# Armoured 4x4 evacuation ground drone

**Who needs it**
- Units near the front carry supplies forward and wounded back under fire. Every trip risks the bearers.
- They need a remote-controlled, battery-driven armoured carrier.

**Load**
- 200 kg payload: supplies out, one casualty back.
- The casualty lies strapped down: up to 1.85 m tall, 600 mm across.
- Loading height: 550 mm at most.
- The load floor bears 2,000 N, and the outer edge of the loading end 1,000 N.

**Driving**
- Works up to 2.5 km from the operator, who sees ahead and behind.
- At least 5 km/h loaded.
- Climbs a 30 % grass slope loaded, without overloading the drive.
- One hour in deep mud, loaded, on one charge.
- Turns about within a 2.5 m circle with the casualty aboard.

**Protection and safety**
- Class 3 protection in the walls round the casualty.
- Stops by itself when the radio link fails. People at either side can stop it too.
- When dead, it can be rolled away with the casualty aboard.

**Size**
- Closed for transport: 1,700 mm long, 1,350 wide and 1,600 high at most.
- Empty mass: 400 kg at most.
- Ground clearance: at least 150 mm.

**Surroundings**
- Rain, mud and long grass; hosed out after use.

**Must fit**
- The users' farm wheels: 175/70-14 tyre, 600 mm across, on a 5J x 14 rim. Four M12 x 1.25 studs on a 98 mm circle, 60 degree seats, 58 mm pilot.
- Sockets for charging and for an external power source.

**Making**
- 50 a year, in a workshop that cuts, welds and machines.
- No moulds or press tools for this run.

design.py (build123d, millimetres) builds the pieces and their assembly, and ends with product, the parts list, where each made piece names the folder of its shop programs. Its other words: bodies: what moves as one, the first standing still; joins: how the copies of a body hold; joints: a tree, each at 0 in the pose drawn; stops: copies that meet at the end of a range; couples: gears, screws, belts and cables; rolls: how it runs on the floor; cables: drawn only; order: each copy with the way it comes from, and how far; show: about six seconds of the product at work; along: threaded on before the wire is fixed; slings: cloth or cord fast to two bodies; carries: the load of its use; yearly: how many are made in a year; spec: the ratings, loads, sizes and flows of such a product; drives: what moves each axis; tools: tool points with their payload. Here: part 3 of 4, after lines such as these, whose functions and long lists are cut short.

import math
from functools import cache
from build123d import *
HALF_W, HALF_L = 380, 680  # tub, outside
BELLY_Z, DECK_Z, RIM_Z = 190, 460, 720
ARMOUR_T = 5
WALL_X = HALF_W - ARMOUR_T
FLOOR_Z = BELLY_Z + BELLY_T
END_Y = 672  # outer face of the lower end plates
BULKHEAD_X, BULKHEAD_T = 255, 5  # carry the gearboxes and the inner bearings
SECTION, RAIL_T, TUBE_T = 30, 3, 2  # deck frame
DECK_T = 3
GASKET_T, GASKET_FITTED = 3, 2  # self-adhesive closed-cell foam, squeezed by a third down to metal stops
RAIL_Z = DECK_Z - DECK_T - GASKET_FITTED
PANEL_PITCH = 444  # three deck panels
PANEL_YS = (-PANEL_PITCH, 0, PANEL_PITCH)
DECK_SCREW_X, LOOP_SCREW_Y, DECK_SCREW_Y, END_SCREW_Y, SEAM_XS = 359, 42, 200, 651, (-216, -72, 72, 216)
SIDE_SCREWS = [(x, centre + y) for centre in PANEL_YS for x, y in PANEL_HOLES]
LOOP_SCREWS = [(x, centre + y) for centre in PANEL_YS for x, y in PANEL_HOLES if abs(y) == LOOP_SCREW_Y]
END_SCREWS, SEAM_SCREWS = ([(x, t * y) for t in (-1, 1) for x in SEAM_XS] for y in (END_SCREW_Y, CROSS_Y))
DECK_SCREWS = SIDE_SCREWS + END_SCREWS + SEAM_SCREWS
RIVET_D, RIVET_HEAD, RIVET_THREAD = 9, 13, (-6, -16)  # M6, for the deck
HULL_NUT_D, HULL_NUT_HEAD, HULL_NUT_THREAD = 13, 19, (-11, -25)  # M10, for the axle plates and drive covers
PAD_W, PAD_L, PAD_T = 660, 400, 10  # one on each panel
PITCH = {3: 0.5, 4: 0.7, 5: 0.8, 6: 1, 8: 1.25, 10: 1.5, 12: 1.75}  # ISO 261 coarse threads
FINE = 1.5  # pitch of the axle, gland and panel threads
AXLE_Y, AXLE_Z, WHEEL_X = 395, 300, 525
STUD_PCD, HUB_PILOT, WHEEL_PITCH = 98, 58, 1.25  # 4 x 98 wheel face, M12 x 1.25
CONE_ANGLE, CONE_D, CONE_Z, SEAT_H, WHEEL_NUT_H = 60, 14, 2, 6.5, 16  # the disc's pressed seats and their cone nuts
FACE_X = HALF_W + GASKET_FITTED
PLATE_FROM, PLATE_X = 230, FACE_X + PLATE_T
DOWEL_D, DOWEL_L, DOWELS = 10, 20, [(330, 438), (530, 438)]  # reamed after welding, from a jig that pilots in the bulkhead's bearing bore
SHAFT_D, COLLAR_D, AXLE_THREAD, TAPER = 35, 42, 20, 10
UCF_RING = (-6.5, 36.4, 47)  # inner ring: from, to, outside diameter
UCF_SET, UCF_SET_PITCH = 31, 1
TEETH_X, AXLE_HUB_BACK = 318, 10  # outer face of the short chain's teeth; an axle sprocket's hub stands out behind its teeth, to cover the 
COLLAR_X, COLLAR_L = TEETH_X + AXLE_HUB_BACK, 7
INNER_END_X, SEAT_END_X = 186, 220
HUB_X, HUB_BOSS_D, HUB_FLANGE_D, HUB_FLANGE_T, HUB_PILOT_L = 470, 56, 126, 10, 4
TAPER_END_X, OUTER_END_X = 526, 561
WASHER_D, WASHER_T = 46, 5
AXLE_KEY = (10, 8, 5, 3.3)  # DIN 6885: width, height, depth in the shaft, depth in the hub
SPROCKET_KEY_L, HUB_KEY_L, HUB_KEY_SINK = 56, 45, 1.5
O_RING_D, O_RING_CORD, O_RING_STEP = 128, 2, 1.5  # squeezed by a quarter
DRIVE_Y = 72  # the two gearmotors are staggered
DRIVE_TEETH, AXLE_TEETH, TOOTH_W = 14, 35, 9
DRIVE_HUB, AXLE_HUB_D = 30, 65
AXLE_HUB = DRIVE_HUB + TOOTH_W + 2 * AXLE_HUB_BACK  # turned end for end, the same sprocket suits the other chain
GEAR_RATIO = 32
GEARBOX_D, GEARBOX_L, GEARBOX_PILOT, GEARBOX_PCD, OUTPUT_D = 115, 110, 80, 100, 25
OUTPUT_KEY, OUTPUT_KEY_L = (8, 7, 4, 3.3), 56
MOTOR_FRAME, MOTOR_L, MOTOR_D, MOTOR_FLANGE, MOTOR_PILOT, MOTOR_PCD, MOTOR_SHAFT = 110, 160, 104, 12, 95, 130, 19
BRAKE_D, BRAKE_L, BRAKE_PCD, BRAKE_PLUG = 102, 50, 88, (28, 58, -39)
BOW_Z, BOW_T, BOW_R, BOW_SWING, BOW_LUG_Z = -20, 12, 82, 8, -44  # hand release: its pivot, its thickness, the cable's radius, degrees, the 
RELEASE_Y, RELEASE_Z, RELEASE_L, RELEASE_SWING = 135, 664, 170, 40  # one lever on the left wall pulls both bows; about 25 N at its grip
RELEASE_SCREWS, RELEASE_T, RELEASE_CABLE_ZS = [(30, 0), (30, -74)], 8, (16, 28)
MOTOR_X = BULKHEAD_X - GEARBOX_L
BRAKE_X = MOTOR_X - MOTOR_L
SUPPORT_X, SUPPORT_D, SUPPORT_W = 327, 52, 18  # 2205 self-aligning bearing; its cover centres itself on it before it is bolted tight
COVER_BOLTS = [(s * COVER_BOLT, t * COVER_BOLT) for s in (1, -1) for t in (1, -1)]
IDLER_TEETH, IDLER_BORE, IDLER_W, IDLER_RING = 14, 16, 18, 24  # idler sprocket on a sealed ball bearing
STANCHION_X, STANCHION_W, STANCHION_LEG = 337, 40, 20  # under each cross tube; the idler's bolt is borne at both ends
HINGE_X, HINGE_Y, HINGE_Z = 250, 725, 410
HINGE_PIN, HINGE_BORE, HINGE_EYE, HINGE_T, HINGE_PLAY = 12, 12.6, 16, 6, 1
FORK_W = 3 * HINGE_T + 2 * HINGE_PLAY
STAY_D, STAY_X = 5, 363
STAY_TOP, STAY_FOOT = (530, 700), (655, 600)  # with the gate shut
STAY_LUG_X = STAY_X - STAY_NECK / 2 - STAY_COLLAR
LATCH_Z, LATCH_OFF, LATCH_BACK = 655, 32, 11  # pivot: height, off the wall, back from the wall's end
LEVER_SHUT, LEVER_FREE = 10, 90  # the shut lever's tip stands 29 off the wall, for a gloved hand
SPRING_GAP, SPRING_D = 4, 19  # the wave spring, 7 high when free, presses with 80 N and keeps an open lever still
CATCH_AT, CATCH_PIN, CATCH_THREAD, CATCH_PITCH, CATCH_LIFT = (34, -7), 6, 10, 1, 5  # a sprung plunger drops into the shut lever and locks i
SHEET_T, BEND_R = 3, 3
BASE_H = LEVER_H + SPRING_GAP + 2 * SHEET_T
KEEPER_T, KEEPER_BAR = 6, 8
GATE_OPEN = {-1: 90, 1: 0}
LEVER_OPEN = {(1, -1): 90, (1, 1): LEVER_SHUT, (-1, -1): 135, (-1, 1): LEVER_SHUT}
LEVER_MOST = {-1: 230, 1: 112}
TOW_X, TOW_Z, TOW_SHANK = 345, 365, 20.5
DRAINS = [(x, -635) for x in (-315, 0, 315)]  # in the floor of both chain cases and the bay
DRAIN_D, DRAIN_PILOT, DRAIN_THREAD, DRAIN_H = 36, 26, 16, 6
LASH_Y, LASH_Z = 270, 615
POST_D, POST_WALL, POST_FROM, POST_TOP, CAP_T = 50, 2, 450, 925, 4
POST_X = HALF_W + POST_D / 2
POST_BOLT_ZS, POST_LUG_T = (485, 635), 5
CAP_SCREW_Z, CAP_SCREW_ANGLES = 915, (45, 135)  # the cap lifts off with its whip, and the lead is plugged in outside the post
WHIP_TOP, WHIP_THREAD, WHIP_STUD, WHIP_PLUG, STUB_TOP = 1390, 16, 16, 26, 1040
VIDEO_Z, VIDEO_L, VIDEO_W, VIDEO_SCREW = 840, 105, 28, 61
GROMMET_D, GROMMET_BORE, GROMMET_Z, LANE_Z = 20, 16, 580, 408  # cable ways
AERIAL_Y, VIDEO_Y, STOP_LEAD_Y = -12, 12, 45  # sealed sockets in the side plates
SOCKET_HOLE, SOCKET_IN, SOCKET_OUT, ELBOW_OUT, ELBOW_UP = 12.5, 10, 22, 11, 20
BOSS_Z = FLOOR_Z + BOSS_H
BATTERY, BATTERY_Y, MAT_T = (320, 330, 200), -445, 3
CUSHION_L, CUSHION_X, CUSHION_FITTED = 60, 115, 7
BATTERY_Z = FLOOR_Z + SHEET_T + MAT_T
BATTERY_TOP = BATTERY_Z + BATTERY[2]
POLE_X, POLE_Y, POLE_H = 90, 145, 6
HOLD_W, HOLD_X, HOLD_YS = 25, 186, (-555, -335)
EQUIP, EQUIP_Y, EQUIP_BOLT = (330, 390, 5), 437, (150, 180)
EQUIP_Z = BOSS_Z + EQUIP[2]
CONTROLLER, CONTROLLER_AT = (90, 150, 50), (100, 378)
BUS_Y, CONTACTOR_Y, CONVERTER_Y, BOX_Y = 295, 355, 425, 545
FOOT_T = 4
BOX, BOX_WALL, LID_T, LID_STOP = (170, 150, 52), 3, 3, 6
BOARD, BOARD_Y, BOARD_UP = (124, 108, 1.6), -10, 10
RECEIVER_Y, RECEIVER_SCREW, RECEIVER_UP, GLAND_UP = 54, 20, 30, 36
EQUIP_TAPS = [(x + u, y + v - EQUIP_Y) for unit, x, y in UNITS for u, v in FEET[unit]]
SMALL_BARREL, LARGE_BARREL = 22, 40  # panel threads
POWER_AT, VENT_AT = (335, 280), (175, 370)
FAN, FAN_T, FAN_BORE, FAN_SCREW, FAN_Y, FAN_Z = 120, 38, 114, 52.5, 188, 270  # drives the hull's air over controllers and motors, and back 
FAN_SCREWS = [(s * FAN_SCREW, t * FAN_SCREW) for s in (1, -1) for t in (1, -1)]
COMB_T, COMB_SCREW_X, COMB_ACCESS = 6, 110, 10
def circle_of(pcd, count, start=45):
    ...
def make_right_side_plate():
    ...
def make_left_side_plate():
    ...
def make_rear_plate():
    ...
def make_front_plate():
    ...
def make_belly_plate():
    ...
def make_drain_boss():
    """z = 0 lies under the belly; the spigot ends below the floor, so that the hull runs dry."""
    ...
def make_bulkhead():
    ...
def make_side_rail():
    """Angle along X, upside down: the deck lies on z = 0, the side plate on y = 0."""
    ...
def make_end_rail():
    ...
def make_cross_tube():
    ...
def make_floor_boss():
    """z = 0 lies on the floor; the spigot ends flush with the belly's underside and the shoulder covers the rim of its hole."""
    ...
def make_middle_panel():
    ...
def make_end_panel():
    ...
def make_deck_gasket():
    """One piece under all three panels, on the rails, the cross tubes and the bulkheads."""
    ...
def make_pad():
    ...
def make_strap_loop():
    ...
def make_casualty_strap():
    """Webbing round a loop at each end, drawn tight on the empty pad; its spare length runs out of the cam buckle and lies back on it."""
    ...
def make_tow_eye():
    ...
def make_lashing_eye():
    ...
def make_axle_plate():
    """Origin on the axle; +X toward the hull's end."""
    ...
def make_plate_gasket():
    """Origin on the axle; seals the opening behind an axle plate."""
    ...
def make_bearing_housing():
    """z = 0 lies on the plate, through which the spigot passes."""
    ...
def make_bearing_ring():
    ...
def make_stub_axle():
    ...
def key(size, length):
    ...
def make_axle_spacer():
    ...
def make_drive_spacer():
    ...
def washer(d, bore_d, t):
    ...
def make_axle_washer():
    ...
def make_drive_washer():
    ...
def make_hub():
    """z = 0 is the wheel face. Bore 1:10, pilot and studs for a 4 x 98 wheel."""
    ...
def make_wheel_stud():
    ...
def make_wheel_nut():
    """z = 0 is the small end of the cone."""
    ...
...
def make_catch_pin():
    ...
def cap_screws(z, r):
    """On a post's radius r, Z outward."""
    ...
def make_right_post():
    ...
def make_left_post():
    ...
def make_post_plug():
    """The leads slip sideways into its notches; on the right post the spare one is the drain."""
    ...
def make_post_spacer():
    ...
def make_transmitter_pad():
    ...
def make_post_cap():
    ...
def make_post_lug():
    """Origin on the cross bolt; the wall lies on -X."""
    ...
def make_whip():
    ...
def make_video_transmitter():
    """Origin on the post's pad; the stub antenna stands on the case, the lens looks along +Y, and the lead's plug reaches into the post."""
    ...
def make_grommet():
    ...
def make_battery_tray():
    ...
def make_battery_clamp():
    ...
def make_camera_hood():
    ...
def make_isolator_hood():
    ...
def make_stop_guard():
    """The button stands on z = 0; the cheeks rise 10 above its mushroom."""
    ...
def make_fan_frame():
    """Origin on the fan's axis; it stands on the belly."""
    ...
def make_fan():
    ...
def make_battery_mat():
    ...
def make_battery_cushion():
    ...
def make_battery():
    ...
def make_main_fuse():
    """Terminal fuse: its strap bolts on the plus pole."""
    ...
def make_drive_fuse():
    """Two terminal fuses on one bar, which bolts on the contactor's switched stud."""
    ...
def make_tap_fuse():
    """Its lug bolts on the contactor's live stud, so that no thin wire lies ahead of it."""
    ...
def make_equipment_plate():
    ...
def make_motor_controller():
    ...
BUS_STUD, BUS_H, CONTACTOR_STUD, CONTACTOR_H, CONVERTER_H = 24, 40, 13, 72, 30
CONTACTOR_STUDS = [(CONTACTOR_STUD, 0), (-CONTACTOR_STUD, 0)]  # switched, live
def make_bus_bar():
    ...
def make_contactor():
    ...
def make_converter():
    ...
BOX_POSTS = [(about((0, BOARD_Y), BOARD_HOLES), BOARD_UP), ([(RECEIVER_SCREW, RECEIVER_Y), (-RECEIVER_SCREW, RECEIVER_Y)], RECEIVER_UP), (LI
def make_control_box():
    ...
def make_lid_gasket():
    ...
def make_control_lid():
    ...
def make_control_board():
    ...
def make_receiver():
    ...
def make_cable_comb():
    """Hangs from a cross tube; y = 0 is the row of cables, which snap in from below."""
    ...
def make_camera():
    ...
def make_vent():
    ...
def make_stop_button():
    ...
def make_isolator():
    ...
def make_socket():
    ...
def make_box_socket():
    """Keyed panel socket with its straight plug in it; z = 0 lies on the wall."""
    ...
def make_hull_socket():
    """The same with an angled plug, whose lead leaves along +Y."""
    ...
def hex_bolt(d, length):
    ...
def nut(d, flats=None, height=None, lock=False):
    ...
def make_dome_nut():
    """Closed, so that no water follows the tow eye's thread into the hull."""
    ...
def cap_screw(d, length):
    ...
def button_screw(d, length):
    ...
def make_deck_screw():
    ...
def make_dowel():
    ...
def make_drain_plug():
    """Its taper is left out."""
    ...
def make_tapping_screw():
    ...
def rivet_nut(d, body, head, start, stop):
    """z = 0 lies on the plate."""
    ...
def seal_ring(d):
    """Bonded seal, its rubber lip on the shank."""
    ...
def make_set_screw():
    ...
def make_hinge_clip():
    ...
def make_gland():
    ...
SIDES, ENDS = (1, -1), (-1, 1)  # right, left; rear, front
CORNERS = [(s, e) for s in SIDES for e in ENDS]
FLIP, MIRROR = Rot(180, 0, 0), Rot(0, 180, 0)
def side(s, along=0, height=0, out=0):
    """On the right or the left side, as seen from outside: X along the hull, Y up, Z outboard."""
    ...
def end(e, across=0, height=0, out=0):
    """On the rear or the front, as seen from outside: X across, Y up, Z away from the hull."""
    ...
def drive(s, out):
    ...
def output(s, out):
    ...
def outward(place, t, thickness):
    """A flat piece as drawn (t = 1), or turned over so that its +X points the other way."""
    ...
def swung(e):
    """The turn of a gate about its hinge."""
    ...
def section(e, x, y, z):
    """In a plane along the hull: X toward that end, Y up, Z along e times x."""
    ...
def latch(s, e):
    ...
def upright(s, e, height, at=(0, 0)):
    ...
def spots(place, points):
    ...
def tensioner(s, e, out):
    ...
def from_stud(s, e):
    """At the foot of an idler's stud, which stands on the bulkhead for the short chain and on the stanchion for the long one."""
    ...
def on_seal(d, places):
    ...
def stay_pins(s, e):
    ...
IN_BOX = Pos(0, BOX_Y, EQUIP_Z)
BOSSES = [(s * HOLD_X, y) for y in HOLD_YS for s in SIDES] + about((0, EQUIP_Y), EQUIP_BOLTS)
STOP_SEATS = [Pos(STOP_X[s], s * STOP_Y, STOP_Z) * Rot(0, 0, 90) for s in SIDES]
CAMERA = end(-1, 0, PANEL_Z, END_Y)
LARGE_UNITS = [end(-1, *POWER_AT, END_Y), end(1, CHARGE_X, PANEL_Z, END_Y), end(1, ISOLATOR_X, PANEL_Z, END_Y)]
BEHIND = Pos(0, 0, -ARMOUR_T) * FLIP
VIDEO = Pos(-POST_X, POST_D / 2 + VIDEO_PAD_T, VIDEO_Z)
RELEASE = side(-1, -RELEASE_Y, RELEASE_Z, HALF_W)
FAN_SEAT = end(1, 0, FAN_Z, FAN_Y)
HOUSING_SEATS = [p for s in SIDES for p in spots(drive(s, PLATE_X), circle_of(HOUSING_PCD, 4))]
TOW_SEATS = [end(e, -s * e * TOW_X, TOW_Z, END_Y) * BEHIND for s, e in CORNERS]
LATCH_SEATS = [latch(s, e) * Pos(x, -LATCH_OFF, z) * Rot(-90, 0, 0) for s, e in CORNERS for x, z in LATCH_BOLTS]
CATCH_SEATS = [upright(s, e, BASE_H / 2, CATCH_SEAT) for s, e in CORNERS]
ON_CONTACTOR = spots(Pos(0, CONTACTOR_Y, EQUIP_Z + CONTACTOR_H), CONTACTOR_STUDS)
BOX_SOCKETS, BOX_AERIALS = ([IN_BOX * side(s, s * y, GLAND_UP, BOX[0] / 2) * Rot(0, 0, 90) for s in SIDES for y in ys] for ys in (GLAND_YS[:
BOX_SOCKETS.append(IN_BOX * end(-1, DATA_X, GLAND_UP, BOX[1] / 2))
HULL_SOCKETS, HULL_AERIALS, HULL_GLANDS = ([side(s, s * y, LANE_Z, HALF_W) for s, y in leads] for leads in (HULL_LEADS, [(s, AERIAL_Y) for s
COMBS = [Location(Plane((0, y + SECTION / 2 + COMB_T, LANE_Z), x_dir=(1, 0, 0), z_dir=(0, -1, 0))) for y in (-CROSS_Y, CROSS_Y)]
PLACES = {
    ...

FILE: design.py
    "Gearbox screw": [p for s in SIDES for p in spots(drive(s, CHAIN_SIDE_X), circle_of(GEARBOX_PCD, 4))],
    "Motor stator": [drive(s, MOTOR_X) for s in SIDES],
    "Motor rotor": [drive(s, MOTOR_X) for s in SIDES],
    "Motor screw": [p * FLIP for s in SIDES for p in spots(drive(s, MOTOR_X - MOTOR_FLANGE), circle_of(MOTOR_PCD, 4))],
    "Brake body": [drive(s, BRAKE_X) for s in SIDES],
    "Brake disc": [drive(s, BRAKE_X) for s in SIDES],
    "Brake bow": [drive(s, BRAKE_X) for s in SIDES],
    "Brake screw": [p * FLIP for s in SIDES for p in spots(drive(s, BRAKE_X - BRAKE_L + 6), circle_of(BRAKE_PCD, 3, 30))],
    "Release base": [RELEASE],
    "Release handle": [RELEASE],
    "Release screw": [p * BEHIND for p in spots(RELEASE, RELEASE_SCREWS)],
    "Drive key": [output(s, TEETH_X - DRIVE_HUB) * Pos(OUTPUT_D / 2 - OUTPUT_KEY[2], 0) for s in SIDES],
    "Drive sprocket": [output(s, x) * FLIP for s in SIDES for x in (TEETH_X - DRIVE_HUB, TEETH_X)],
    "Drive spacer": [drive(s, TEETH_X) for s in SIDES],
    "Support inner ring": [drive(s, SUPPORT_X) for s in SIDES],
    "Support outer ring": [drive(s, SUPPORT_X) for s in SIDES],
    "Drive washer": [drive(s, SUPPORT_X + SUPPORT_W) for s in SIDES],
    "Drive bolt": [drive(s, SUPPORT_X + SUPPORT_W + WASHER_T) for s in SIDES],
    "Cover gasket": [drive(s, HALF_W) for s in SIDES],
    "Drive cover": [drive(s, FACE_X) for s in SIDES],
    "Support housing": [drive(s, FACE_X) * FLIP for s in SIDES],
    "Housing screw seal": HOUSING_SEATS,
    "Housing screw": on_seal(6, HOUSING_SEATS),
    "Cover bolt": [p for s in SIDES for p in spots(drive(s, PLATE_X), COVER_BOLTS)],
    "Short chain": [drive(s, chain_x(1)) for s in SIDES],
    "Long chain": [drive(s, chain_x(-1)) * MIRROR for s in SIDES],
    "Tensioner stud": [from_stud(s, e) for s, e in CORNERS],
    "Idler ring": [from_stud(s, e) * Pos(0, 0, STUD_L) for s, e in CORNERS],
    "Idler sprocket": [tensioner(s, e, chain_x(s * e)) * Rot(0, 0, idler_phase(s * e)) for s, e in CORNERS],
    "Tensioner collar": [from_stud(s, e) * Pos(0, 0, STANCHION_X - CHAIN_SIDE_X) * FLIP for s, e in CORNERS],
    "Tensioner nut": [tensioner(s, e, STANCHION_X + SHEET_T) for s, e in CORNERS],
    "Tensioner washer": [tensioner(s, e, BULKHEAD_X) * FLIP for s, e in CORNERS],
    "Tensioner bolt": [tensioner(s, e, BULKHEAD_X - 2.5) * FLIP for s, e in CORNERS],
    "Gate plate": [swung(e) * end(e, out=HALF_L - ARMOUR_T) for e in ENDS],
    "Gate rib": [swung(e) * section(e, s * HINGE_X, HINGE_Y, HINGE_Z) * Pos(0, 0, -HINGE_T / 2) for s, e in CORNERS],
    "Keeper": [swung(e) * outward(end(e, -s * e * (HALF_W + LATCH_OFF), LATCH_Z, HALF_L), -s * e, KEEPER_T) for s, e in CORNERS],
    "Stay lug": [swung(e) * outward(side(s, s * e * STAY_FOOT[0], STAY_FOOT[1], STAY_LUG_X - ARMOUR_T), s * e, ARMOUR_T) for s, e in CORNERS],
    "Hinge pin": [side(s, s * e * HINGE_Y, HINGE_Z, HINGE_X + FORK_W / 2) * MIRROR for s, e in CORNERS],
    "Hinge clip": [side(s, s * e * HINGE_Y, HINGE_Z, HINGE_X + FORK_W / 2 - HINGE_GRIP - 0.05) * MIRROR * Rot(0, 0, 90) for s, e in CORNERS],
    "Stay pin": [p for s, e in CORNERS for p in stay_pins(s, e)],
    "Stay nut": [p * BEHIND for s, e in CORNERS for p in stay_pins(s, e)],
    "Rear stay": [section(-1, s * STAY_X, *STAY_TOP) for s in SIDES],
    "Front stay": [section(1, s * STAY_X, *STAY_TOP) for s in SIDES],
    "Latch base": [latch(s, e) for s, e in CORNERS],
    "Latch screw": [p * BEHIND for p in LATCH_SEATS],
    "Base nut": [p * Pos(0, 0, SHEET_T) for p in LATCH_SEATS],
    "Latch lever": [Pos(0, 0, SPRING_GAP / 2) * latch(s, e) * Rot(0, 0, LEVER_OPEN[s, e]) for s, e in CORNERS],
    "Latch spacer": [upright(s, e, -LATCH_SPACER_L / 2) for s, e in CORNERS],
    "Latch spring": [upright(s, e, -LATCH_SPACER_L / 2) for s, e in CORNERS],
    "Latch bolt": [upright(s, e, BASE_H / 2) for s, e in CORNERS],
    "Latch nut": [upright(s, e, -BASE_H / 2) * FLIP for s, e in CORNERS],
    "Catch body": CATCH_SEATS,
    "Catch pin": CATCH_SEATS,
    "Tow eye": [end(e, -s * e * TOW_X, TOW_Z, END_Y) for s, e in CORNERS],
    "Tow seal": TOW_SEATS,
    "Tow nut": on_seal(12, TOW_SEATS),
    "Drain plug": [p * FLIP for p in spots(Pos(0, 0, BELLY_Z - DRAIN_H), DRAINS)],
    "Vent": [end(1, *VENT_AT, END_Y)],
    "Vent nut": [end(1, *VENT_AT, END_Y) * BEHIND],
    "Lashing eye": [side(s, s * LASH_Y, LASH_Z, WALL_X) * FLIP for s in SIDES],
    "Lashing washer": [side(s, s * LASH_Y, LASH_Z, HALF_W) for s in SIDES],
    "Lashing bolt": [side(s, s * LASH_Y, LASH_Z, HALF_W + 1.6) for s in SIDES],
    "Right post": [Pos(POST_X, 0, POST_FROM)],
    "Left post": [Pos(-POST_X, 0, POST_FROM)],
    "Post cap": [Pos(s * POST_X, 0, POST_TOP - CAP_T) for s in SIDES],
    "Post plug": [Pos(s * POST_X, 0, POST_FROM) * Rot(0, 0, 90 - 90 * s) for s in SIDES],
    "Cap screw": [Pos(s * POST_X, 0, 0) * p for s in SIDES for p in cap_screws(CAP_SCREW_Z, POST_D / 2)],
    "Transmitter pad": [end(1, POST_X, VIDEO_Z, POST_D / 2)],
    "Post spacer": [end(-1, s * POST_X, z, -POST_SPACER_L / 2) for s in SIDES for z in POST_BOLT_ZS],
    "Post bolt": [end(-1, s * POST_X, z, POST_D / 2 + POST_LUG_T) for s in SIDES for z in POST_BOLT_ZS],
    "Post nut": [end(1, -s * POST_X, z, POST_D / 2 + POST_LUG_T) for s in SIDES for z in POST_BOLT_ZS],
    "Whip": [Pos(s * POST_X, 0, POST_TOP) for s in SIDES],
    "Video transmitter": [VIDEO],
    "Transmitter screw": [VIDEO * Pos(0, 3, t * VIDEO_SCREW) * Rot(-90, 0, 0) for t in ENDS],
    "Grommet": [side(1, STOP_LEAD_Y, GROMMET_Z, WALL_X)],
    "Hull socket": HULL_SOCKETS,
    "Hull aerial socket": HULL_AERIALS,
    "Gland": HULL_GLANDS,
    "Gland nut": [p * BEHIND for p in HULL_SOCKETS + HULL_AERIALS + HULL_GLANDS],
    "Fan": [FAN_SEAT],
    "Fan screw": spots(FAN_SEAT * Pos(0, 0, FAN_T), FAN_SCREWS),
    "Battery mat": [Pos(s * CUSHION_X, BATTERY_Y, FLOOR_Z + SHEET_T) for s in SIDES],
    "Battery": [Pos(0, BATTERY_Y, BATTERY_Z)],
    "Battery clamp": [Pos(0, y, BOSS_Z) for y in HOLD_YS],
    "Battery cushion": [Pos(s * CUSHION_X, y, BATTERY_TOP) for y in HOLD_YS for s in SIDES],
    "Clamp screw": spots(Pos(0, 0, BOSS_Z + SHEET_T), BOSSES[:4]),
    "Main fuse": [Pos(-POLE_X, BATTERY_Y + POLE_Y, BATTERY_TOP + POLE_H)],
    "Pole bolt": [Pos(s * POLE_X, BATTERY_Y + POLE_Y, BATTERY_TOP + POLE_H + (3 if s < 0 else 0)) for s in SIDES] + [p * Pos(0, 0, 3) for p in ON_CONTACTOR],
    "Equipment plate": [Pos(0, EQUIP_Y, BOSS_Z)],
    "Equipment screw": spots(Pos(0, 0, EQUIP_Z), BOSSES[4:]),
    "Motor controller": [Pos(s * CONTROLLER_AT[0], CONTROLLER_AT[1], EQUIP_Z) for s in SIDES],
    "Bus bar": [Pos(0, BUS_Y, EQUIP_Z)],
    "Contactor": [Pos(0, CONTACTOR_Y, EQUIP_Z)],
    "Drive fuse": ON_CONTACTOR[:1],
    "Tap fuse": ON_CONTACTOR[1:],
    "Converter": [Pos(0, CONVERTER_Y, EQUIP_Z)],
    "Unit screw": spots(Pos(0, EQUIP_Y, EQUIP_Z + FOOT_T), EQUIP_TAPS),
    "Control box": [IN_BOX],
    "Control board": [IN_BOX * Pos(0, BOARD_Y, BOARD_UP)],
    "Receiver": [IN_BOX * Pos(0, RECEIVER_Y, RECEIVER_UP)],
    "Lid gasket": [IN_BOX * Pos(0, 0, BOX[2] - GASKET_FITTED)],
    "Control lid": [IN_BOX * Pos(0, 0, BOX[2])],
    "Box screw": [p for (points, top), t in zip(BOX_POSTS, (BOARD[2], 2, LID_T)) for p in spots(IN_BOX * Pos(0, 0, top + t), points)],
    "Box socket": BOX_SOCKETS,
    "Box aerial socket": BOX_AERIALS,
    "Socket nut": [p * Pos(0, 0, -BOX_WALL) * FLIP for p in BOX_SOCKETS + BOX_AERIALS],
    "Cable comb": COMBS,
    "Comb screw": [p * Pos(s * COMB_SCREW_X, RAIL_Z - SECTION / 2 - LANE_Z, COMB_T + TUBE_T) for p in COMBS for s in SIDES],
    "Comb nut": [p * Pos(s * COMB_SCREW_X, RAIL_Z - SECTION / 2 - LANE_Z) * FLIP for p in COMBS for s in SIDES],
    "Camera": [CAMERA],
    "Stop button": STOP_SEATS,
    "Small panel nut": [CAMERA * BEHIND] + [p * Pos(0, 0, -SHEET_T) * FLIP for p in STOP_SEATS],
    "Power socket": LARGE_UNITS[:2],
    "Isolator": LARGE_UNITS[2:],
    "Large panel nut": [p * BEHIND for p in LARGE_UNITS],
    "Rivet nut": spots(Pos(0, 0, RAIL_Z), DECK_SCREWS),
    "Deck gasket": [Pos(0, 0, RAIL_Z)],
    "Middle panel": [Pos(0, 0, DECK_Z - DECK_T)],
    "End panel": [Pos(0, e * PANEL_PITCH, DECK_Z - DECK_T) * Rot(0, 0, 90 - 90 * e) for e in ENDS],
    "Deck screw": spots(Pos(0, 0, DECK_Z), [p for p in DECK_SCREWS if p not in LOOP_SCREWS]),
    "Strap loop": [Pos(s * DECK_SCREW_X, y, DECK_Z) for y in PANEL_YS for s in SIDES],
    "Loop screw": spots(Pos(0, 0, DECK_Z + 3), LOOP_SCREWS),
    "Pad": [Pos(0, y, DECK_Z) for y in PANEL_YS],
    "Casualty strap": [Pos(0, y, DECK_Z + PAD_T) for y in PANEL_YS],
}


def copies(name, piece):
    return [place * piece for place in PLACES[name]]


if __name__ == "__main__":
    assembly = Compound(children=[
        *copies("Belly plate", make_belly_plate()),  # Belly plate
        *copies("Bulkhead", make_bulkhead()),  # Bulkhead
        *copies("Right side plate", make_right_side_plate()),  # Right side plate
        *copies("Left side plate", make_left_side_plate()),  # Left side plate
        *copies("Rear plate", make_rear_plate()),  # Rear plate
        *copies("Front plate", make_front_plate()),  # Front plate
        *copies("Side rail", make_side_rail()),  # Side rail
        *copies("End rail", make_end_rail()),  # End rail
        *copies("Cross tube", make_cross_tube()),  # Cross tube
        *copies("Floor boss", make_floor_boss()),  # Floor boss
        *copies("Battery tray", make_battery_tray()),  # Battery tray
        *copies("Hinge lug", make_hinge_lug()),  # Hinge lug
        *copies("Post lug", make_post_lug()),  # Post lug
        *copies("Camera hood", make_camera_hood()),  # Camera hood
        *copies("Isolator hood", make_isolator_hood()),  # Isolator hood
        *copies("Stop guard", make_stop_guard()),  # Stop guard
        *copies("Fan frame", make_fan_frame()),  # Fan frame
        *copies("Drain boss", make_drain_boss()),  # Drain boss

        *copies("Tensioner stanchion", make_tensioner_stanchion()),  # Tensioner stanchion
        *copies("Hull nut", rivet_nut(10, HULL_NUT_D, HULL_NUT_HEAD, *HULL_NUT_THREAD)),  # Hull nut
        *copies("Dowel", make_dowel()),  # Dowel
        *copies("Bearing housing", make_bearing_housing()),  # Bearing housing
        *copies("Bearing ring", make_bearing_ring()),  # Bearing ring
        *copies("Bearing set screw", make_set_screw()),  # Bearing set screw
        *copies("Bearing bolt seal", seal_ring(12)),  # Bearing bolt seal
        *copies("Bearing bolt", hex_bolt(12, 35)),  # Bearing bolt
        *copies("Carrier bolt", hex_bolt(12, 45)),  # Carrier bolt
        *copies("Bearing nut", nut(12, lock=True)),  # Bearing nut
        *copies("Plate gasket", make_plate_gasket()),  # Plate gasket
        *copies("Axle plate", make_axle_plate()),  # Axle plate
        *copies("Plate bolt", hex_bolt(10, 30)),  # Plate bolt
        *copies("Seal carrier", make_seal_carrier()),  # Seal carrier
        *copies("Axle seal", make_axle_seal()),  # Axle seal
        *copies("Carrier ring", make_carrier_ring()),  # Carrier ring
        *copies("Stub axle", make_stub_axle()),  # Stub axle
        *copies("Sprocket key", key(AXLE_KEY, SPROCKET_KEY_L)),  # Sprocket key
        *copies("Hub key", key(AXLE_KEY, HUB_KEY_L)),  # Hub key
        *copies("Axle sprocket", sprocket(AXLE_TEETH, SHAFT_D, AXLE_KEY, AXLE_HUB_D, AXLE_HUB, AXLE_HUB_BACK)),  # Axle sprocket
        *copies("Axle spacer", make_axle_spacer()),  # Axle spacer
        *copies("Axle washer", make_axle_washer()),  # Axle washer
        *copies("Axle nut", nut(AXLE_THREAD, lock=True)),  # Axle nut
        *copies("Hub", make_hub()),  # Hub
        *copies("Wheel stud", make_wheel_stud()),  # Wheel stud
        *copies("Wheel nut", make_wheel_nut()),  # Wheel nut
        *copies("Rim", make_rim()),  # Rim
        *copies("Tyre", make_tyre()),  # Tyre
        *copies("Gearbox case", make_gearbox_case()),  # Gearbox case
        *copies("Gearbox output", make_gearbox_output()),  # Gearbox output
        *copies("Gearbox input", make_gearbox_input()),  # Gearbox input
        *copies("Gearbox screw", cap_screw(8, 20)),  # Gearbox screw
        *copies("Motor stator", make_motor_stator()),  # Motor stator
        *copies("Motor rotor", make_motor_rotor()),  # Motor rotor
        *copies("Motor screw", cap_screw(8, 25)),  # Motor screw
        *copies("Brake body", make_brake_body()),  # Brake body
        *copies("Brake disc", make_brake_disc()),  # Brake disc
        *copies("Brake bow", make_brake_bow()),  # Brake bow
        *copies("Brake screw", cap_screw(5, 55)),  # Brake screw
        *copies("Release base", make_release_base()),  # Release base
        *copies("Release handle", make_release_handle()),  # Release handle
        *copies("Release screw", button_screw(6, 12)),  # Release screw
        *copies("Drive key", key(OUTPUT_KEY, OUTPUT_KEY_L)),  # Drive key
        *copies("Drive sprocket", sprocket(DRIVE_TEETH, OUTPUT_D, OUTPUT_KEY, 52, DRIVE_HUB)),  # Drive sprocket
        *copies("Drive spacer", make_drive_spacer()),  # Drive spacer
        *copies("Support inner ring", washer(33.6, OUTPUT_D, SUPPORT_W)),  # Support inner ring
        *copies("Support outer ring", washer(SUPPORT_D, 33.7, SUPPORT_W)),  # Support outer ring
        *copies("Drive washer", make_drive_washer()),  # Drive washer
        *copies("Drive bolt", hex_bolt(10, 25)),  # Drive bolt
        *copies("Cover gasket", make_cover_gasket()),  # Cover gasket
        *copies("Drive cover", make_drive_cover()),  # Drive cover
        *copies("Support housing", make_support_housing()),  # Support housing
        *copies("Housing screw seal", seal_ring(6)),  # Housing screw seal
        *copies("Housing screw", hex_bolt(6, 16)),  # Housing screw
        *copies("Cover bolt", hex_bolt(10, 30)),  # Cover bolt
        *copies("Short chain", chain(1)),  # Short chain
        *copies("Long chain", chain(-1)),  # Long chain
        *copies("Tensioner stud", make_tensioner_stud()),  # Tensioner stud
        *copies("Idler ring", washer(IDLER_RING, IDLER_BORE, IDLER_W)),  # Idler ring
        *copies("Idler sprocket", make_idler_sprocket()),  # Idler sprocket
        *copies("Tensioner collar", make_tensioner_collar()),  # Tensioner collar
        *copies("Tensioner nut", make_tensioner_nut()),  # Tensioner nut
        *copies("Tensioner washer", washer(24, 13, 2.5)),  # Tensioner washer
        *copies("Tensioner bolt", hex_bolt(12, 100)),  # Tensioner bolt
        *copies("Gate plate", make_gate_plate()),  # Gate plate
        *copies("Gate rib", make_gate_rib()),  # Gate rib
        *copies("Keeper", make_keeper()),  # Keeper
        *copies("Stay lug", make_stay_lug()),  # Stay lug
        *copies("Hinge pin", make_hinge_pin()),  # Hinge pin
        *copies("Hinge clip", make_hinge_clip()),  # Hinge clip
        *copies("Stay pin", make_stay_pin()),  # Stay pin
        *copies("Stay nut", nut(8, lock=True)),  # Stay nut
        *copies("Rear stay", make_rear_stay()),  # Rear stay
        *copies("Front stay", make_front_stay()),  # Front stay
        *copies("Latch base", make_latch_base()),  # Latch base
        *copies("Latch screw", button_screw(5, 20)),  # Latch screw
        *copies("Base nut", nut(5, lock=True)),  # Base nut
        *copies("Latch lever", make_latch_lever()),  # Latch lever
        *copies("Latch spacer", make_latch_spacer()),  # Latch spacer
        *copies("Latch spring", make_latch_spring()),  # Latch spring
        *copies("Latch bolt", hex_bolt(8, 60)),  # Latch bolt
        *copies("Latch nut", nut(8, lock=True)),  # Latch nut
        *copies("Catch body", make_catch_body()),  # Catch body
        *copies("Catch pin", make_catch_pin()),  # Catch pin
        *copies("Tow eye", make_tow_eye()),  # Tow eye
        *copies("Tow seal", seal_ring(12)),  # Tow seal
        *copies("Tow nut", make_dome_nut()),  # Tow nut
        *copies("Drain plug", make_drain_plug()),  # Drain plug
        *copies("Vent", make_vent()),  # Vent
        *copies("Vent nut", nut(12, 15, 3)),  # Vent nut
        *copies("Lashing eye", make_lashing_eye()),  # Lashing eye
        *copies("Lashing washer", washer(16, 8.4, 1.6)),  # Lashing washer
        *copies("Lashing bolt", hex_bolt(8, 16)),  # Lashing bolt
        *copies("Right post", make_right_post()),  # Right post
        *copies("Left post", make_left_post()),  # Left post
        *copies("Post cap", make_post_cap()),  # Post cap
        *copies("Post plug", make_post_plug()),  # Post plug
        *copies("Cap screw", button_screw(5, 10)),  # Cap screw
        *copies("Transmitter pad", make_transmitter_pad()),  # Transmitter pad
        *copies("Post spacer", make_post_spacer()),  # Post spacer
        *copies("Post bolt", hex_bolt(8, 70)),  # Post bolt
        *copies("Post nut", nut(8, lock=True)),  # Post nut
        *copies("Whip", make_whip()),  # Whip
        *copies("Video transmitter", make_video_transmitter()),  # Video transmitter
        *copies("Transmitter screw", cap_screw(4, 10)),  # Transmitter screw
        *copies("Grommet", make_grommet()),  # Grommet
        *copies("Hull socket", make_hull_socket()),  # Hull socket
        *copies("Hull aerial socket", make_hull_socket()),  # Hull aerial socket
        *copies("Gland", make_gland()),  # Gland
        *copies("Gland nut", nut(12, 15, 3)),  # Gland nut
        *copies("Fan", make_fan()),  # Fan
        *copies("Fan screw", cap_screw(4, 45)),  # Fan screw
        *copies("Battery mat", make_battery_mat()),  # Battery mat
        *copies("Battery", make_battery()),  # Battery
        *copies("Battery clamp", make_battery_clamp()),  # Battery clamp
        *copies("Battery cushion", make_battery_cushion()),  # Battery cushion
        *copies("Clamp screw", cap_screw(8, 16)),  # Clamp screw
        *copies("Main fuse", make_main_fuse()),  # Main fuse
        *copies("Pole bolt", hex_bolt(8, 12)),  # Pole bolt
        *copies("Equipment plate", make_equipment_plate()),  # Equipment plate
        *copies("Equipment screw", cap_screw(8, 16)),  # Equipment screw
        *copies("Motor controller", make_motor_controller()),  # Motor controller
        *copies("Bus bar", make_bus_bar()),  # Bus bar
        *copies("Contactor", make_contactor()),  # Contactor
        *copies("Drive fuse", make_drive_fuse()),  # Drive fuse
        *copies("Tap fuse", make_tap_fuse()),  # Tap fuse
        *copies("Converter", make_converter()),  # Converter
        *copies("Unit screw", cap_screw(5, 10)),  # Unit screw
        *copies("Control box", make_control_box()),  # Control box
        *copies("Control board", make_control_board()),  # Control board
        *copies("Receiver", make_receiver()),  # Receiver
        *copies("Lid gasket", make_lid_gasket()),  # Lid gasket
        *copies("Control lid", make_control_lid()),  # Control lid
        *copies("Box screw", make_tapping_screw()),  # Box screw
        *copies("Box socket", make_box_socket()),  # Box socket
        *copies("Box aerial socket", make_box_socket()),  # Box aerial socket
        *copies("Socket nut", nut(12, 15, 3)),  # Socket nut
        *copies("Cable comb", make_cable_comb()),  # Cable comb
        *copies("Comb screw", cap_screw(5, 16)),  # Comb screw
        *copies("Comb nut", nut(5, lock=True)),  # Comb nut
        *copies("Camera", make_camera()),  # Camera
        *copies("Stop button", make_stop_button()),  # Stop button
        *copies("Small panel nut", nut(SMALL_BARREL, 27, 5)),  # Small panel nut
        *copies("Power socket", make_socket()),  # Power socket
        *copies("Isolator", make_isolator()),  # Isolator
        *copies("Large panel nut", nut(LARGE_BARREL, 46, 6)),  # Large panel nut
        *copies("Rivet nut", rivet_nut(6, RIVET_D, RIVET_HEAD, *RIVET_THREAD)),  # Rivet nut
        *copies("Deck gasket", make_deck_gasket()),  # Deck gasket
        *copies("Middle panel", make_middle_panel()),  # Middle panel
        *copies("End panel", make_end_panel()),  # End panel
        *copies("Deck screw", make_deck_screw()),  # Deck screw
        *copies("Strap loop", make_strap_loop()),  # Strap loop
        *copies("Loop screw", button_screw(6, 20)),  # Loop screw
        *copies("Pad", make_pad()),  # Pad
        *copies("Casualty strap", make_casualty_strap()),  # Casualty strap
    ])


# ================================================================ the product
def named(name, part=0, parts=1):
    """The copies of a piece, or one of several equal shares of them (a side's, a corner's)."""
    count = len(PLACES[name]) // parts
    return [f"{name}-{part * count + k + 1}" for k in range(count)]


def one(name, k=0):
    return f"{name}-{k + 1}"


def made(name, material, finish, **more):
    return {name: {"folder": name.lower().replace(" ", "_"), "material": material, "finish": finish, **more}}


def bought(name, sold_as, finish=None, **more):
    return {name: {"bought": sold_as, **({"finish": finish} if finish else {}), **more}}


def thread(male, d, z0, z1, points=((0, 0),), pitch=None):
    return [{"male": male, "d": d, "pitch": pitch or PITCH[d], "from": [x, y, z0], "to": [x, y, z1]} for x, y in points]


def put(names, *path, **more):
    return {"put": [names] if isinstance(names, str) else names, "path": [list(move) for move in path if any(move)], **more}


def along_z(names, travel, *then):
    """Each copy comes in along its own axis; those that come the same way share a step."""
    ways = {}
    for name in names:
        piece, _, k = name.rpartition("-")
        way = PLACES[piece][int(k) - 1].z_axis.direction * travel
        ways.setdefault(tuple(round(v, 2) + 0 for v in way), []).append(name)
    return [put(group, way, *then) for way, group in ways.items()]


def lead(d, colour, *points, bend=4, ends=("hull", "hull")):
    """A cable on the hull: straight between the points, bent to so many diameters at each."""
    points = [Vector(*p) for p in points]
    ways = [(b - a).normalized() for a, b in zip(points, points[1:])]
    through = [(points[0], ways[0])]
    for corner, before, after in zip(points[1:], ways, ways[1:]):
        reach = bend * d * math.tan(math.radians(before.get_angle(after)) / 2)
        through += [(corner - before * reach, before), (corner + after * reach, after)]
    through.append((points[-1], ways[-1]))
    through = [a for a, b in zip(through, through[1:]) if (a[0] - b[0]).length > 3] + through[-1:]
    bodies = [ends[0], *["hull"] * (len(through) - 2), ends[1]]
    return {"d": d, "finish": f"{colour} rubber", "through": [[body, [round(v, 1) for v in p], [round(v, 3) for v in way]] for body, (p, way) in zip(bodies, through)]}


OLIVE, DARK, ZINC, BLACK, FOAM = "#5a604a paint", "#353930 paint", "zinc steel", "black plastic", "black foam"
PLATE, S355, S235, ALU = "wear steel 450 HB", "structural steel S355", "mild steel S235", "aluminium 6061-T6"
WHEEL = "farm wheel: 175/70-14 chevron tyre with tube on a 5J x 14 steel rim, 4 x 98 with 60 degree seats"
UCF = "UCFC207 sealed flange bearing with a 90 h8 spigot"
GEARBOX = "planetary gearbox 32:1, 115 frame, 200 N m rated and 320 peak, long keyed shaft"
MOTOR = "brushless motor 48 V 2 kW 4000 rpm, 110 frame, Hall sensors, thermistors, IP65"
BRAKE = "spring-applied brake 8 N m, 12 V 20 W, with hand release and its sealed 10 A microswitch"
RELEASE_LEVER = "brake release lever for two Bowden cables, with a button lock at both ends"
IDLER = "idler sprocket 10B-1, 14 hardened teeth, on a sealed ball bearing, bore 16"
SUPPORT = "self-aligning ball bearing 2205-2RS, 25 x 52 x 18"
CATCH = "spring-loaded index plunger M10 x 1 for sheet, pin 6, with pull knob"
STAY = "wire rope stay 5 mm with thimbles and clips"
HAND, WAY = {1: "right", -1: "left"}, {-1: "rear", 1: "front"}
SIDE_PLATE = {1: "Right side plate-1", -1: "Left side plate-1"}
END_PLATE = {-1: "Rear plate-1", 1: "Front plate-1"}
HOODS = {-1: "Camera hood-1", 1: "Isolator hood-1"}
DECK = ["End panel-1", "Middle panel-1", "End panel-2"]
POSTS = {1: "Right post-1", -1: "Left post-1"}
LIFT = (0, 0, 600)
MOTOR_NM, MOTOR_PEAK_NM, MOTOR_RPM, GEARBOX_YIELD = 4.8, 8.2, 4000, 0.93

PIECES = {
    **made("Belly plate", S355, OLIVE), **made("Bulkhead", S355, OLIVE),
    **made("Right side plate", PLATE, OLIVE), **made("Left side plate", PLATE, OLIVE), **made("Rear plate", PLATE, OLIVE), **made("Front plate", PLATE, OLIVE),
    **made("Side rail", S235, OLIVE), **made("End rail", S235, OLIVE), **made("Cross tube", S235, OLIVE),
    **made("Floor boss", S235, OLIVE), **made("Battery tray", S235, OLIVE), **made("Hinge lug", S355, OLIVE), **made("Post lug", S355, OLIVE), **made("Camera hood", S235, OLIVE),
    **made("Isolator hood", S235, OLIVE), **made("Stop guard", S235, OLIVE), **made("Fan frame", S235, OLIVE), **made("Drain boss", S235, OLIVE), **made("Tensioner stanchion", S235, OLIVE),
    **made("Axle plate", PLATE, OLIVE), **made("Drive cover", PLATE, OLIVE), **made("Plate gasket", "foam", FOAM), **made("Cover gasket", "foam", FOAM),
    **made("Stub axle", "alloy steel 42CrMo4", "blackened steel"), **made("Hub", "steel C45", "blackened steel"),
    **made("Axle spacer", S235, ZINC), **made("Drive spacer", S235, ZINC), **made("Axle washer", S355, "blackened steel"), **made("Drive washer", S355, ZINC),
    **made("Seal carrier", ALU, "black anodised aluminium"), **made("Support housing", ALU, "anodised aluminium"),
    **made("Tensioner stud", "steel C45", ZINC), **made("Tensioner collar", "steel C45", ZINC), **made("Tensioner nut", S355, ZINC),
    **made("Gate plate", PLATE, OLIVE), **made("Gate rib", S355, OLIVE), **made("Keeper", S355, OLIVE), **made("Stay lug", S355, OLIVE),
    **made("Hinge pin", "stainless steel 303", "stainless steel"), **made("Stay pin", "alloy steel 42CrMo4", ZINC),
    **made("Latch base", S355, ZINC), **made("Latch lever", S235, ZINC), **made("Latch spacer", "stainless steel 303", "stainless steel"), **made("Post spacer", S235, ZINC),
    **made("Right post", ALU, DARK), **made("Left post", ALU, DARK), **made("Post cap", ALU, DARK), **made("Transmitter pad", "aluminium 5052-H32", DARK),
    **made("Middle panel", "aluminium 5052-H32", OLIVE), **made("End panel", "aluminium 5052-H32", OLIVE), **made("Deck gasket", "foam", FOAM), **made("Pad", "foam", "#4a5040 foam"),
    **made("Battery mat", "rubber EPDM", "black rubber"), **made("Battery clamp", S235, ZINC), **made("Equipment plate", "aluminium 5052-H32", "aluminium"),
    **made("Control box", "PA12", "grey plastic"), **made("Control lid", "aluminium 5052-H32", "aluminium"), **made("Control board", "FR4", "green plastic"),
    **made("Cable comb", "acetal (POM)", BLACK), **made("Battery cushion", "foam", FOAM), **made("Lid gasket", "foam", FOAM), **made("Post plug", "foam", FOAM),
    **bought("Tyre", WHEEL, "#2b2a2b rubber", material="rubber NR", grams=7200), **bought("Rim", WHEEL, "#1e4640 paint", material="steel", grams=6000),
    **bought("Bearing housing", UCF, "#2f5f8a paint", material="cast iron", grams=1350),
    **bought("Bearing ring", UCF, "steel", material="bearing steel", grams=250, threads=[{"male": False, "d": 8, "pitch": UCF_SET_PITCH, "from": [0, UCF_RING[2] / 2, UCF_SET], "to": [0, SHAFT_D / 2, UCF_SET]}]),
    **bought("Bearing set screw", "cup-point set screw M8 x 1 x 8", "blackened steel", material="steel", threads=thread(True, 8, 0, -8, pitch=UCF_SET_PITCH)),
    **bought("Axle seal", "double-lip shaft seal 35 x 52 x 7", "black rubber", material="rubber NBR", grams=15),
    **bought("Wheel stud", "knurled wheel stud M12 x 1.25 x 32", "blackened steel", material="steel", grams=36, threads=thread(True, 12, HUB_FLANGE_T + 22, HUB_FLANGE_T - 2, pitch=WHEEL_PITCH)),
    **bought("Wheel nut", "wheel nut M12 x 1.25 with a 60 degree cone, class 10", "blackened steel", material="steel", threads=thread(False, 12, 0, WHEEL_NUT_H, pitch=WHEEL_PITCH)),
    **bought("Sprocket key", "parallel key DIN 6885 A 10 x 8 x 56", "steel", material="steel"), **bought("Hub key", "parallel key DIN 6885 A 10 x 8 x 45", "steel", material="steel"),
    **bought("Drive key", "parallel key DIN 6885 A 8 x 7 x 56", "steel", material="steel"),
    **bought("Axle sprocket", "sprocket 10B-1, 35 hardened teeth, on a welded C45 hub 65 x 59, bore 35 with keyway", "steel", material="steel", grams=2520),
    **bought("Drive sprocket", "sprocket 10B-1, 14 hardened teeth, bore 25 with keyway", "steel", material="steel", grams=450),
    **bought("Idler sprocket", IDLER, "steel", material="steel", grams=210), **bought("Idler ring", IDLER, "steel", material="bearing steel", grams=35),
    **bought("Short chain", "roller chain 10B-1, 66 links", "blackened steel", material="steel", grams=980),
    **bought("Long chain", "roller chain 10B-1, 84 links", "blackened steel", material="steel", grams=1250),
    **bought("Gearbox case", GEARBOX, "blackened steel", material="steel", grams=3600,
             threads=thread(False, 8, 0, -18, circle_of(GEARBOX_PCD, 4)) + thread(False, 8, -GEARBOX_L, 18 - GEARBOX_L, circle_of(MOTOR_PCD, 4))),
    **bought("Gearbox output", GEARBOX, "steel", material="steel", grams=1600, threads=thread(False, 10, OUTPUT_END, OUTPUT_END - 25)),
    **bought("Gearbox input", GEARBOX, "steel", material="steel", grams=400),
    **bought("Motor stator", MOTOR, "black paint", material="aluminium", grams=3700, threads=thread(False, 5, -MOTOR_L, 14 - MOTOR_L, circle_of(BRAKE_PCD, 3, 30))),
    **bought("Motor rotor", MOTOR, "steel", material="steel", grams=1500),
    **bought("Brake body", BRAKE, ZINC, material="steel", grams=1200), **bought("Brake disc", BRAKE, "steel", material="steel", grams=150), **bought("Brake bow", BRAKE, ZINC, material="steel", grams=100),
    **bought("Release base", RELEASE_LEVER, DARK, material="aluminium", grams=190, threads=thread(False, 6, 0, RELEASE_T, RELEASE_SCREWS)),
    **bought("Release handle", RELEASE_LEVER, DARK, material="aluminium", grams=240),
    **bought("Support inner ring", SUPPORT, "steel", material="bearing steel", grams=55), **bought("Support outer ring", SUPPORT, "steel", material="bearing steel", grams=105),
    **bought("Catch body", CATCH, "stainless steel", material="stainless steel", threads=thread(True, CATCH_THREAD, 0, 0.2 - SHEET_T, pitch=CATCH_PITCH)),
    **bought("Catch pin", CATCH, "stainless steel", material="stainless steel"),
    **bought("Rear stay", STAY, ZINC, material="wire rope", grams=160), **bought("Front stay", STAY, ZINC, material="wire rope", grams=160),
    **bought("Tow eye", "eye bolt DIN 580 M12", ZINC, material="steel", grams=180, threads=thread(True, 12, 0, -TOW_SHANK)),
    **bought("Lashing eye", "eye nut DIN 582 M8", ZINC, material="steel", grams=50, threads=thread(False, 8, 0, 10)),
    **bought("Strap loop", "footman loop for 50 mm webbing", ZINC, material="steel", grams=35),
    **bought("Casualty strap", "adjustable webbing strap 50 x 1240 with cam buckle and three-bar end slides", "#2a2d26 fabric", material="fabric", grams=150),
    **bought("Whip", "whip antenna 50 ohm, M16 stud base", "#23261f plastic", material="steel", grams=140, threads=thread(True, WHIP_THREAD, 0, -WHIP_STUD, pitch=FINE)),
    **bought("Video transmitter", "video transmitter 12 V 7 W with stub antenna and wide-angle low-light camera, IP67", DARK, material="aluminium", grams=170),
    **bought("Vent", "membrane vent plug M12 x 1.5", "brass", material="brass", grams=18, threads=thread(True, 12, 0, -10, pitch=FINE)),
    **bought("Grommet", "cable grommet 20 x 5", "black rubber", material="rubber EPDM", grams=2),
    **bought("Battery", "LiFePO4 battery 51.2 V 60 Ah with BMS protection and thermistors, 150 A peak, isolated data port, two fused and diode-protected inputs", "#27405f plastic", material="ABS", grams=30000,
             threads=thread(False, 8, BATTERY[2] + POLE_H, BATTERY[2] - 10, [(POLE_X, POLE_Y), (-POLE_X, POLE_Y)])),
    **bought("Main fuse", "terminal fuse 150 A 80 V", "red plastic", material="copper", grams=70),
    **bought("Drive fuse", "twin terminal fuse 2 x 80 A 80 V", "red plastic", material="copper", grams=70), **bought("Tap fuse", "terminal fuse 7.5 A 80 V", "red plastic", material="copper", grams=20),
    **bought("Fan", "fan 12 V 6 W, 120 x 38, 200 m3/h, IP55", BLACK, material="PA6", grams=250),
    **bought("Motor controller", "brushless motor controller 48 V, 80 A peak to the motor and 70 A from the battery, precharged through its key input", "aluminium", material="aluminium", grams=900),
    **bought("Bus bar", "negative bus bar 200 A", BLACK, material="PA6", grams=140),
    **bought("Contactor", "contactor 60 V 200 A, coil 12 V 6 W", BLACK, material="PA6", grams=400, threads=thread(False, 8, CONTACTOR_H, CONTACTOR_H - 12, CONTACTOR_STUDS)),
    **bought("Converter", "isolated DC converter 48 V to 12 V 150 W", "aluminium", material="aluminium", grams=300),
    **bought("Receiver", "diversity radio receiver with telemetry 5 V 0.25 W", BLACK, material="ABS", grams=20),
    **bought("Camera", "low-light camera 12 V 1 W, M22 barrel, IP68", BLACK, material="aluminium", grams=60, threads=thread(True, SMALL_BARREL, 0, -20, pitch=FINE)),
    **bought("Stop button", "latching emergency stop switch 22 mm, 10 A, potted lead, IP67", "red plastic", material="PA6", grams=50, threads=thread(True, SMALL_BARREL, 0, -20, pitch=FINE)),
    **bought("Isolator", "battery isolator switch 60 V 200 A, IP67", "red plastic", material="PA6", grams=220, threads=thread(True, LARGE_BARREL, 0, -20, pitch=FINE)),
    **bought("Power socket", "two-pole power socket 60 V 25 A with cap, IP67", DARK, material="aluminium", grams=110, threads=thread(True, LARGE_BARREL, 0, -20, pitch=FINE)),
    **bought("Small panel nut", "panel lock nut M22 x 1.5", "brass", material="brass", threads=thread(False, SMALL_BARREL, 0, 5, pitch=FINE)),
    **bought("Large panel nut", "panel lock nut M40 x 1.5", "brass", material="brass", threads=thread(False, LARGE_BARREL, 0, 6, pitch=FINE)),
    **{name: {"bought": "gland lock nut M12 x 1.5", "finish": "brass", "material": "brass", "threads": thread(False, 12, 0, 3, pitch=FINE)} for name in ("Gland nut", "Socket nut", "Vent nut")},
    **{name: {"bought": f"{kind} with O-ring seal and {way} plug, IP67", "finish": BLACK, "material": "brass", "grams": 25, "threads": thread(True, 12, 0, -SOCKET_IN, pitch=FINE)}
       for place, way in (("Box", "straight"), ("Hull", "angled"))
       for name, kind in ((f"{place} socket", "M12 panel connector 12 A, keyed for its lead,"), (f"{place} aerial socket", "coaxial bulkhead connector 50 ohm"))},
    **bought("Drain plug", "taper plug DIN 906 M16 x 1.5 with thread seal", "brass", material="brass", threads=thread(True, DRAIN_THREAD, 0, -8, pitch=FINE)),
    **bought("Hull nut", "closed-end knurled steel rivet nut M10 with a seal under its head", ZINC, material="steel", threads=thread(False, 10, *HULL_NUT_THREAD)),
    **bought("Deck screw", "flanged button screw ISO 7380-2 M6 x 20", "blackened steel", material="steel", threads=thread(True, 6, 0, -20)),
    **bought("Rivet nut", "closed-end rivet nut M6 with a seal under its head", ZINC, material="steel", threads=thread(False, 6, *RIVET_THREAD)),
    **bought("Latch spring", "crest-to-crest wave spring 12.5 x 19, free height 7, 80 N at 4, solid at 2", "stainless steel", material="stainless spring steel 301", grams=2),
    **{name: {"bought": f"bonded seal M{d}, steel ring with a nitrile lip", "finish": ZINC, "material": "steel"} for name, d in {
        "Housing screw seal": 6, "Bearing bolt seal": 12, "Tow seal": 12}.items()},
    **bought("Gland", "GLAND M12"), **bought("Hinge clip", "DIN6799 9"), **bought("Tensioner washer", "ISO7089 M12"),
    **bought("Axle nut", "ISO10511 M20x1.5", "blackened steel"), **bought("Cap screw", "ISO7380 M5x10", DARK), **bought("Latch screw", "ISO7380 M5x20", OLIVE),
    **bought("Lashing bolt", "ISO4017 M8x16", OLIVE), **bought("Lashing washer", "ISO7089 M8", OLIVE),
    **{name: {"bought": size} for name, size in {
        "Carrier ring": f"ORING {O_RING_D}x{O_RING_CORD}", "Dowel": f"ISO2338 {DOWEL_D}x{DOWEL_L}", "Release screw": "ISO7380 M6x12", "Fan screw": "ISO4762 M4x45",
        "Bearing bolt": "ISO4017 M12x35", "Carrier bolt": "ISO4017 M12x45", "Bearing nut": "ISO7040 M12", "Plate bolt": "ISO4017 M10x30",
        "Gearbox screw": "ISO4762 M8x20", "Motor screw": "ISO4762 M8x25", "Brake screw": "ISO4762 M5x55", "Drive bolt": "ISO4017 M10x25",
        "Housing screw": "ISO4017 M6x16", "Cover bolt": "ISO4017 M10x30", "Tensioner bolt": "ISO4017 M12x100", "Stay nut": "ISO7040 M8",
        "Base nut": "ISO7040 M5", "Latch bolt": "ISO4017 M8x60", "Latch nut": "ISO7040 M8", "Tow nut": "DIN1587 M12", "Post bolt": "ISO4017 M8x70", "Post nut": "ISO7040 M8",
        "Transmitter screw": "ISO4762 M4x10", "Clamp screw": "ISO4762 M8x16", "Pole bolt": "ISO4017 M8x12", "Equipment screw": "ISO4762 M8x16", "Unit screw": "ISO4762 M5x10",
        "Box screw": "TAPPING 2.9x9.5", "Comb screw": "ISO4762 M5x16", "Comb nut": "ISO7040 M5", "Loop screw": "ISO7380 M6x20"}.items()},
}
PIECES["Stub axle"]["threads"] = [*thread(True, AXLE_THREAD, INNER_END_X - COLLAR_X, SEAT_END_X - 3 - COLLAR_X, pitch=FINE), *thread(True, AXLE_THREAD, OUTER_END_X - COLLAR_X, TAPER_END_X + 3 - COLLAR_X, pitch=FINE)]

BODIES, JOINTS, COUPLES, STOPS, JOINS = {"hull": []}, [], [], [], []
ROLL = [-1, 0, 0]  # a positive turn drives forward

# Raised and locked, the release lever frees both brakes, so that a dead vehicle rolls with its casualty aboard. Their switches then open the stop loop, so that it can't be driven without brakes.
BODIES["release lever"] = ["Release handle-1"]
JOINTS.append({"name": "brake release", "type": "hinge", "on": "hull", "moves": "release lever", "at": list(RELEASE.position), "axis": [1, 0, 0], "range": [0, RELEASE_SWING],
               "holds_by": ["Release base-1", "Release handle-1"]})

for k, s in enumerate(SIDES):
    hand, at = HAND[s], [s * BULKHEAD_X, s * DRIVE_Y, AXLE_Z]
    BODIES[f"{hand} output"] = [c for n in ("Gearbox output", "Drive key", "Drive sprocket", "Drive spacer", "Support inner ring", "Drive washer", "Drive bolt") for c in named(n, k, 2)]
    BODIES[f"{hand} rotor"] = [one(n, k) for n in ("Motor rotor", "Gearbox input", "Brake disc")]
    JOINTS += [{"name": f"{hand} drive", "type": "hinge", "on": "hull", "moves": f"{hand} output", "at": at, "axis": ROLL},
               {"name": f"{hand} rotor", "type": "hinge", "on": "hull", "moves": f"{hand} rotor", "at": at, "axis": ROLL}]
    COUPLES.append({"follows": f"{hand} rotor", "drive": f"{hand} drive", "ratio": GEAR_RATIO, "between": [one("Gearbox input", k), one("Gearbox output", k)], "unit": True})
    BODIES[f"{hand} bow"] = [one("Brake bow", k)]
    JOINTS.append({"name": f"{hand} bow", "type": "hinge", "on": "hull", "moves": f"{hand} bow", "at": [s * (BRAKE_X + BOW_Z), s * DRIVE_Y, AXLE_Z], "axis": [0, -s, 0], "range": [0, BOW_SWING]})
    COUPLES.append({"follows": f"{hand} bow", "drive": "brake release", "ratio": BOW_SWING / RELEASE_SWING, "cable": True})
    JOINS += [[c, SIDE_PLATE[s], "crimp"] for c in named("Hull nut", k, 2)] + [[c, SIDE_PLATE[s], "press"] for c in named("Dowel", k, 2)]
    JOINS += [[c, SIDE_PLATE[s], "glue"] for c in (*named("Plate gasket", k, 2), one("Cover gasket", k))]
    # MIG fillet welds
    JOINS += [[a, b, "weld"] for a in (SIDE_PLATE[s], one("Bulkhead", k)) for b in ("Belly plate-1", *END_PLATE.values())]
    JOINS += [[one("Side rail", k), SIDE_PLATE[s], "weld"], [one("Stop guard", k), SIDE_PLATE[s], "weld"]]
    JOINS += [[one("Side rail", k), other, "weld"] for other in (*named("End rail"), *named("Cross tube"), *END_PLATE.values())]
    JOINS += [[tube, one("Bulkhead", k), "weld"] for tube in named("Cross tube")] + [[lug, SIDE_PLATE[s], "weld"] for lug in named("Post lug", k, 2)]

for k, e in enumerate(ENDS):
    gate = f"{WAY[e]} gate"
    BODIES[gate] = [one("Gate plate", k)]
    shut = [f"{WAY[e]} {HAND[s]}" for s in SIDES if LEVER_OPEN[s, e] == LEVER_SHUT]
    latches = {f"{corner} catch": CATCH_LIFT for corner in shut} | {f"{WAY[e]} {HAND[s]} latch": LEVER_FREE - LEVER_OPEN[s, e] for s in SIDES if LEVER_OPEN[s, e] != LEVER_FREE}
    # Swung by hand; the latches hold it shut and the stays hold it level.
    JOINTS.append({"name": gate, "type": "hinge", "on": "hull", "moves": gate, "at": [0, e * HINGE_Y, HINGE_Z], "axis": ROLL, "range": [0, 90], "after": latches, "holds_by": "hand"})
    STOPS.append({"joint": gate, "at": GATE_OPEN[e], "between": [one("Keeper", k), SIDE_PLATE[1]]})
    JOINS += [[END_PLATE[e], other, "weld"] for other in ("Belly plate-1", one("End rail", k), HOODS[e])]

for k, (s, e) in enumerate(CORNERS):
    corner, gate, near = f"{WAY[e]} {HAND[s]}", f"{WAY[e]} gate", s == e
    BODIES[f"{corner} wheel"] = [c for n in ("Stub axle", "Sprocket key", "Hub key", "Axle sprocket", "Axle spacer", "Axle washer", "Axle nut", "Bearing ring", "Bearing set screw",
                                             "Hub", "Wheel stud", "Wheel nut", "Rim", "Tyre") for c in named(n, k, 4)]
    BODIES[f"{corner} lever"] = [one("Latch lever", k)]
    BODIES[f"{corner} catch"], BODIES[f"{corner} idler"] = [one("Catch pin", k)], [one("Idler sprocket", k)]
    BODIES[gate] += [one("Gate rib", k), one("Keeper", k), one("Stay lug", k), one("Stay pin", 2 * k + 1), one("Stay nut", 2 * k + 1)]
    JOINTS += [{"name": f"{corner} wheel", "type": "hinge", "on": "hull", "moves": f"{corner} wheel", "at": [s * WHEEL_X, e * AXLE_Y, AXLE_Z], "axis": ROLL},
               {"name": f"{corner} latch", "type": "hinge", "on": "hull", "moves": f"{corner} lever", "at": list(latch(s, e).position), "axis": [0, 0, s * e],
                "range": [LEVER_SHUT - LEVER_OPEN[s, e], LEVER_MOST[e] - LEVER_OPEN[s, e]], "after": {f"{corner} catch": CATCH_LIFT}, "holds_by": [one("Latch spring", k), one("Latch lever", k)]},
               {"name": f"{corner} catch", "type": "slide", "on": "hull", "moves": f"{corner} catch", "at": list(CATCH_SEATS[k].position), "axis": [0, 0, 1], "range": [0, CATCH_LIFT], "holds_by": "hand"},
               {"name": f"{corner} idler", "type": "hinge", "on": "hull", "moves": f"{corner} idler", "at": list(PLACES["Idler sprocket"][k].position), "axis": ROLL}]
    driver, belt = named("Drive sprocket", k // 2, 2)[near], one("Short chain" if near else "Long chain", k // 2)
    COUPLES += [{"follows": f"{corner} wheel", "drive": f"{HAND[s]} drive", "between": [one("Axle sprocket", k), driver], "ratio": DRIVE_TEETH / AXLE_TEETH, "belt": belt},
                {"follows": f"{corner} idler", "drive": f"{HAND[s]} drive", "between": [one("Idler sprocket", k), driver], "ratio": -DRIVE_TEETH / IDLER_TEETH, "belt": belt, "crossed": True}]
    JOINS += [[one("Tensioner stanchion", k), other, "weld"] for other in ("Belly plate-1", one("Cross tube", k % 2))]
    STOPS.append({"joint": f"{corner} latch", "at": LEVER_SHUT - LEVER_OPEN[s, e], "between": [one("Latch lever", k), one("Latch screw", 3 * k + 2)]})
    JOINS += [[lug, END_PLATE[e], "weld"] for lug in named("Hinge lug", k, 4)] + [[one(n, k), one("Gate plate", k % 2), "weld"] for n in ("Gate rib", "Keeper", "Stay lug")]
    JOINS += [[stud, one("Hub", k), "press"] for stud in named("Wheel stud", k, 4)] + [[one("Axle seal", k), one("Seal carrier", k), "press"]]

JOINS += [[c, "Belly plate-1", "weld"] for c in (*named("Battery tray"), "Fan frame-1", *named("Floor boss"), *named("Drain boss"))]
JOINS += [["Transmitter pad-1", POSTS[-1], "weld"], ["Lid gasket-1", "Control box-1", "glue"], *[[plug, post, "press"] for plug, post in zip(named("Post plug"), POSTS.values())]]
JOINS += [[soft, seat, "glue"] for soft, seat in zip(named("Battery mat") + named("Pad"), named("Battery tray") + DECK)]
# The cushions are drawn at their free thickness; the clamps, to which they stick, squeeze them by 30%
JOINS += [[c, one("Battery clamp", k), "glue"] for k in range(2) for c in named("Battery cushion", k, 2)]
JOINS += [[c, one("Side rail", x < 0) if (x, y) in SIDE_SCREWS else one("End rail" if (x, y) in END_SCREWS else "Cross tube", y > 0), "crimp"] for c, (x, y) in zip(named("Rivet nut"), DECK_SCREWS)]
# Each end of a strap is wound round its loop and back through a three-bar slide, so that a soiled strap can be changed; the slides are left out
JOINS += [[one("Casualty strap", k), loop, "tie"] for k in range(3) for loop in named("Strap loop", k, 3)]
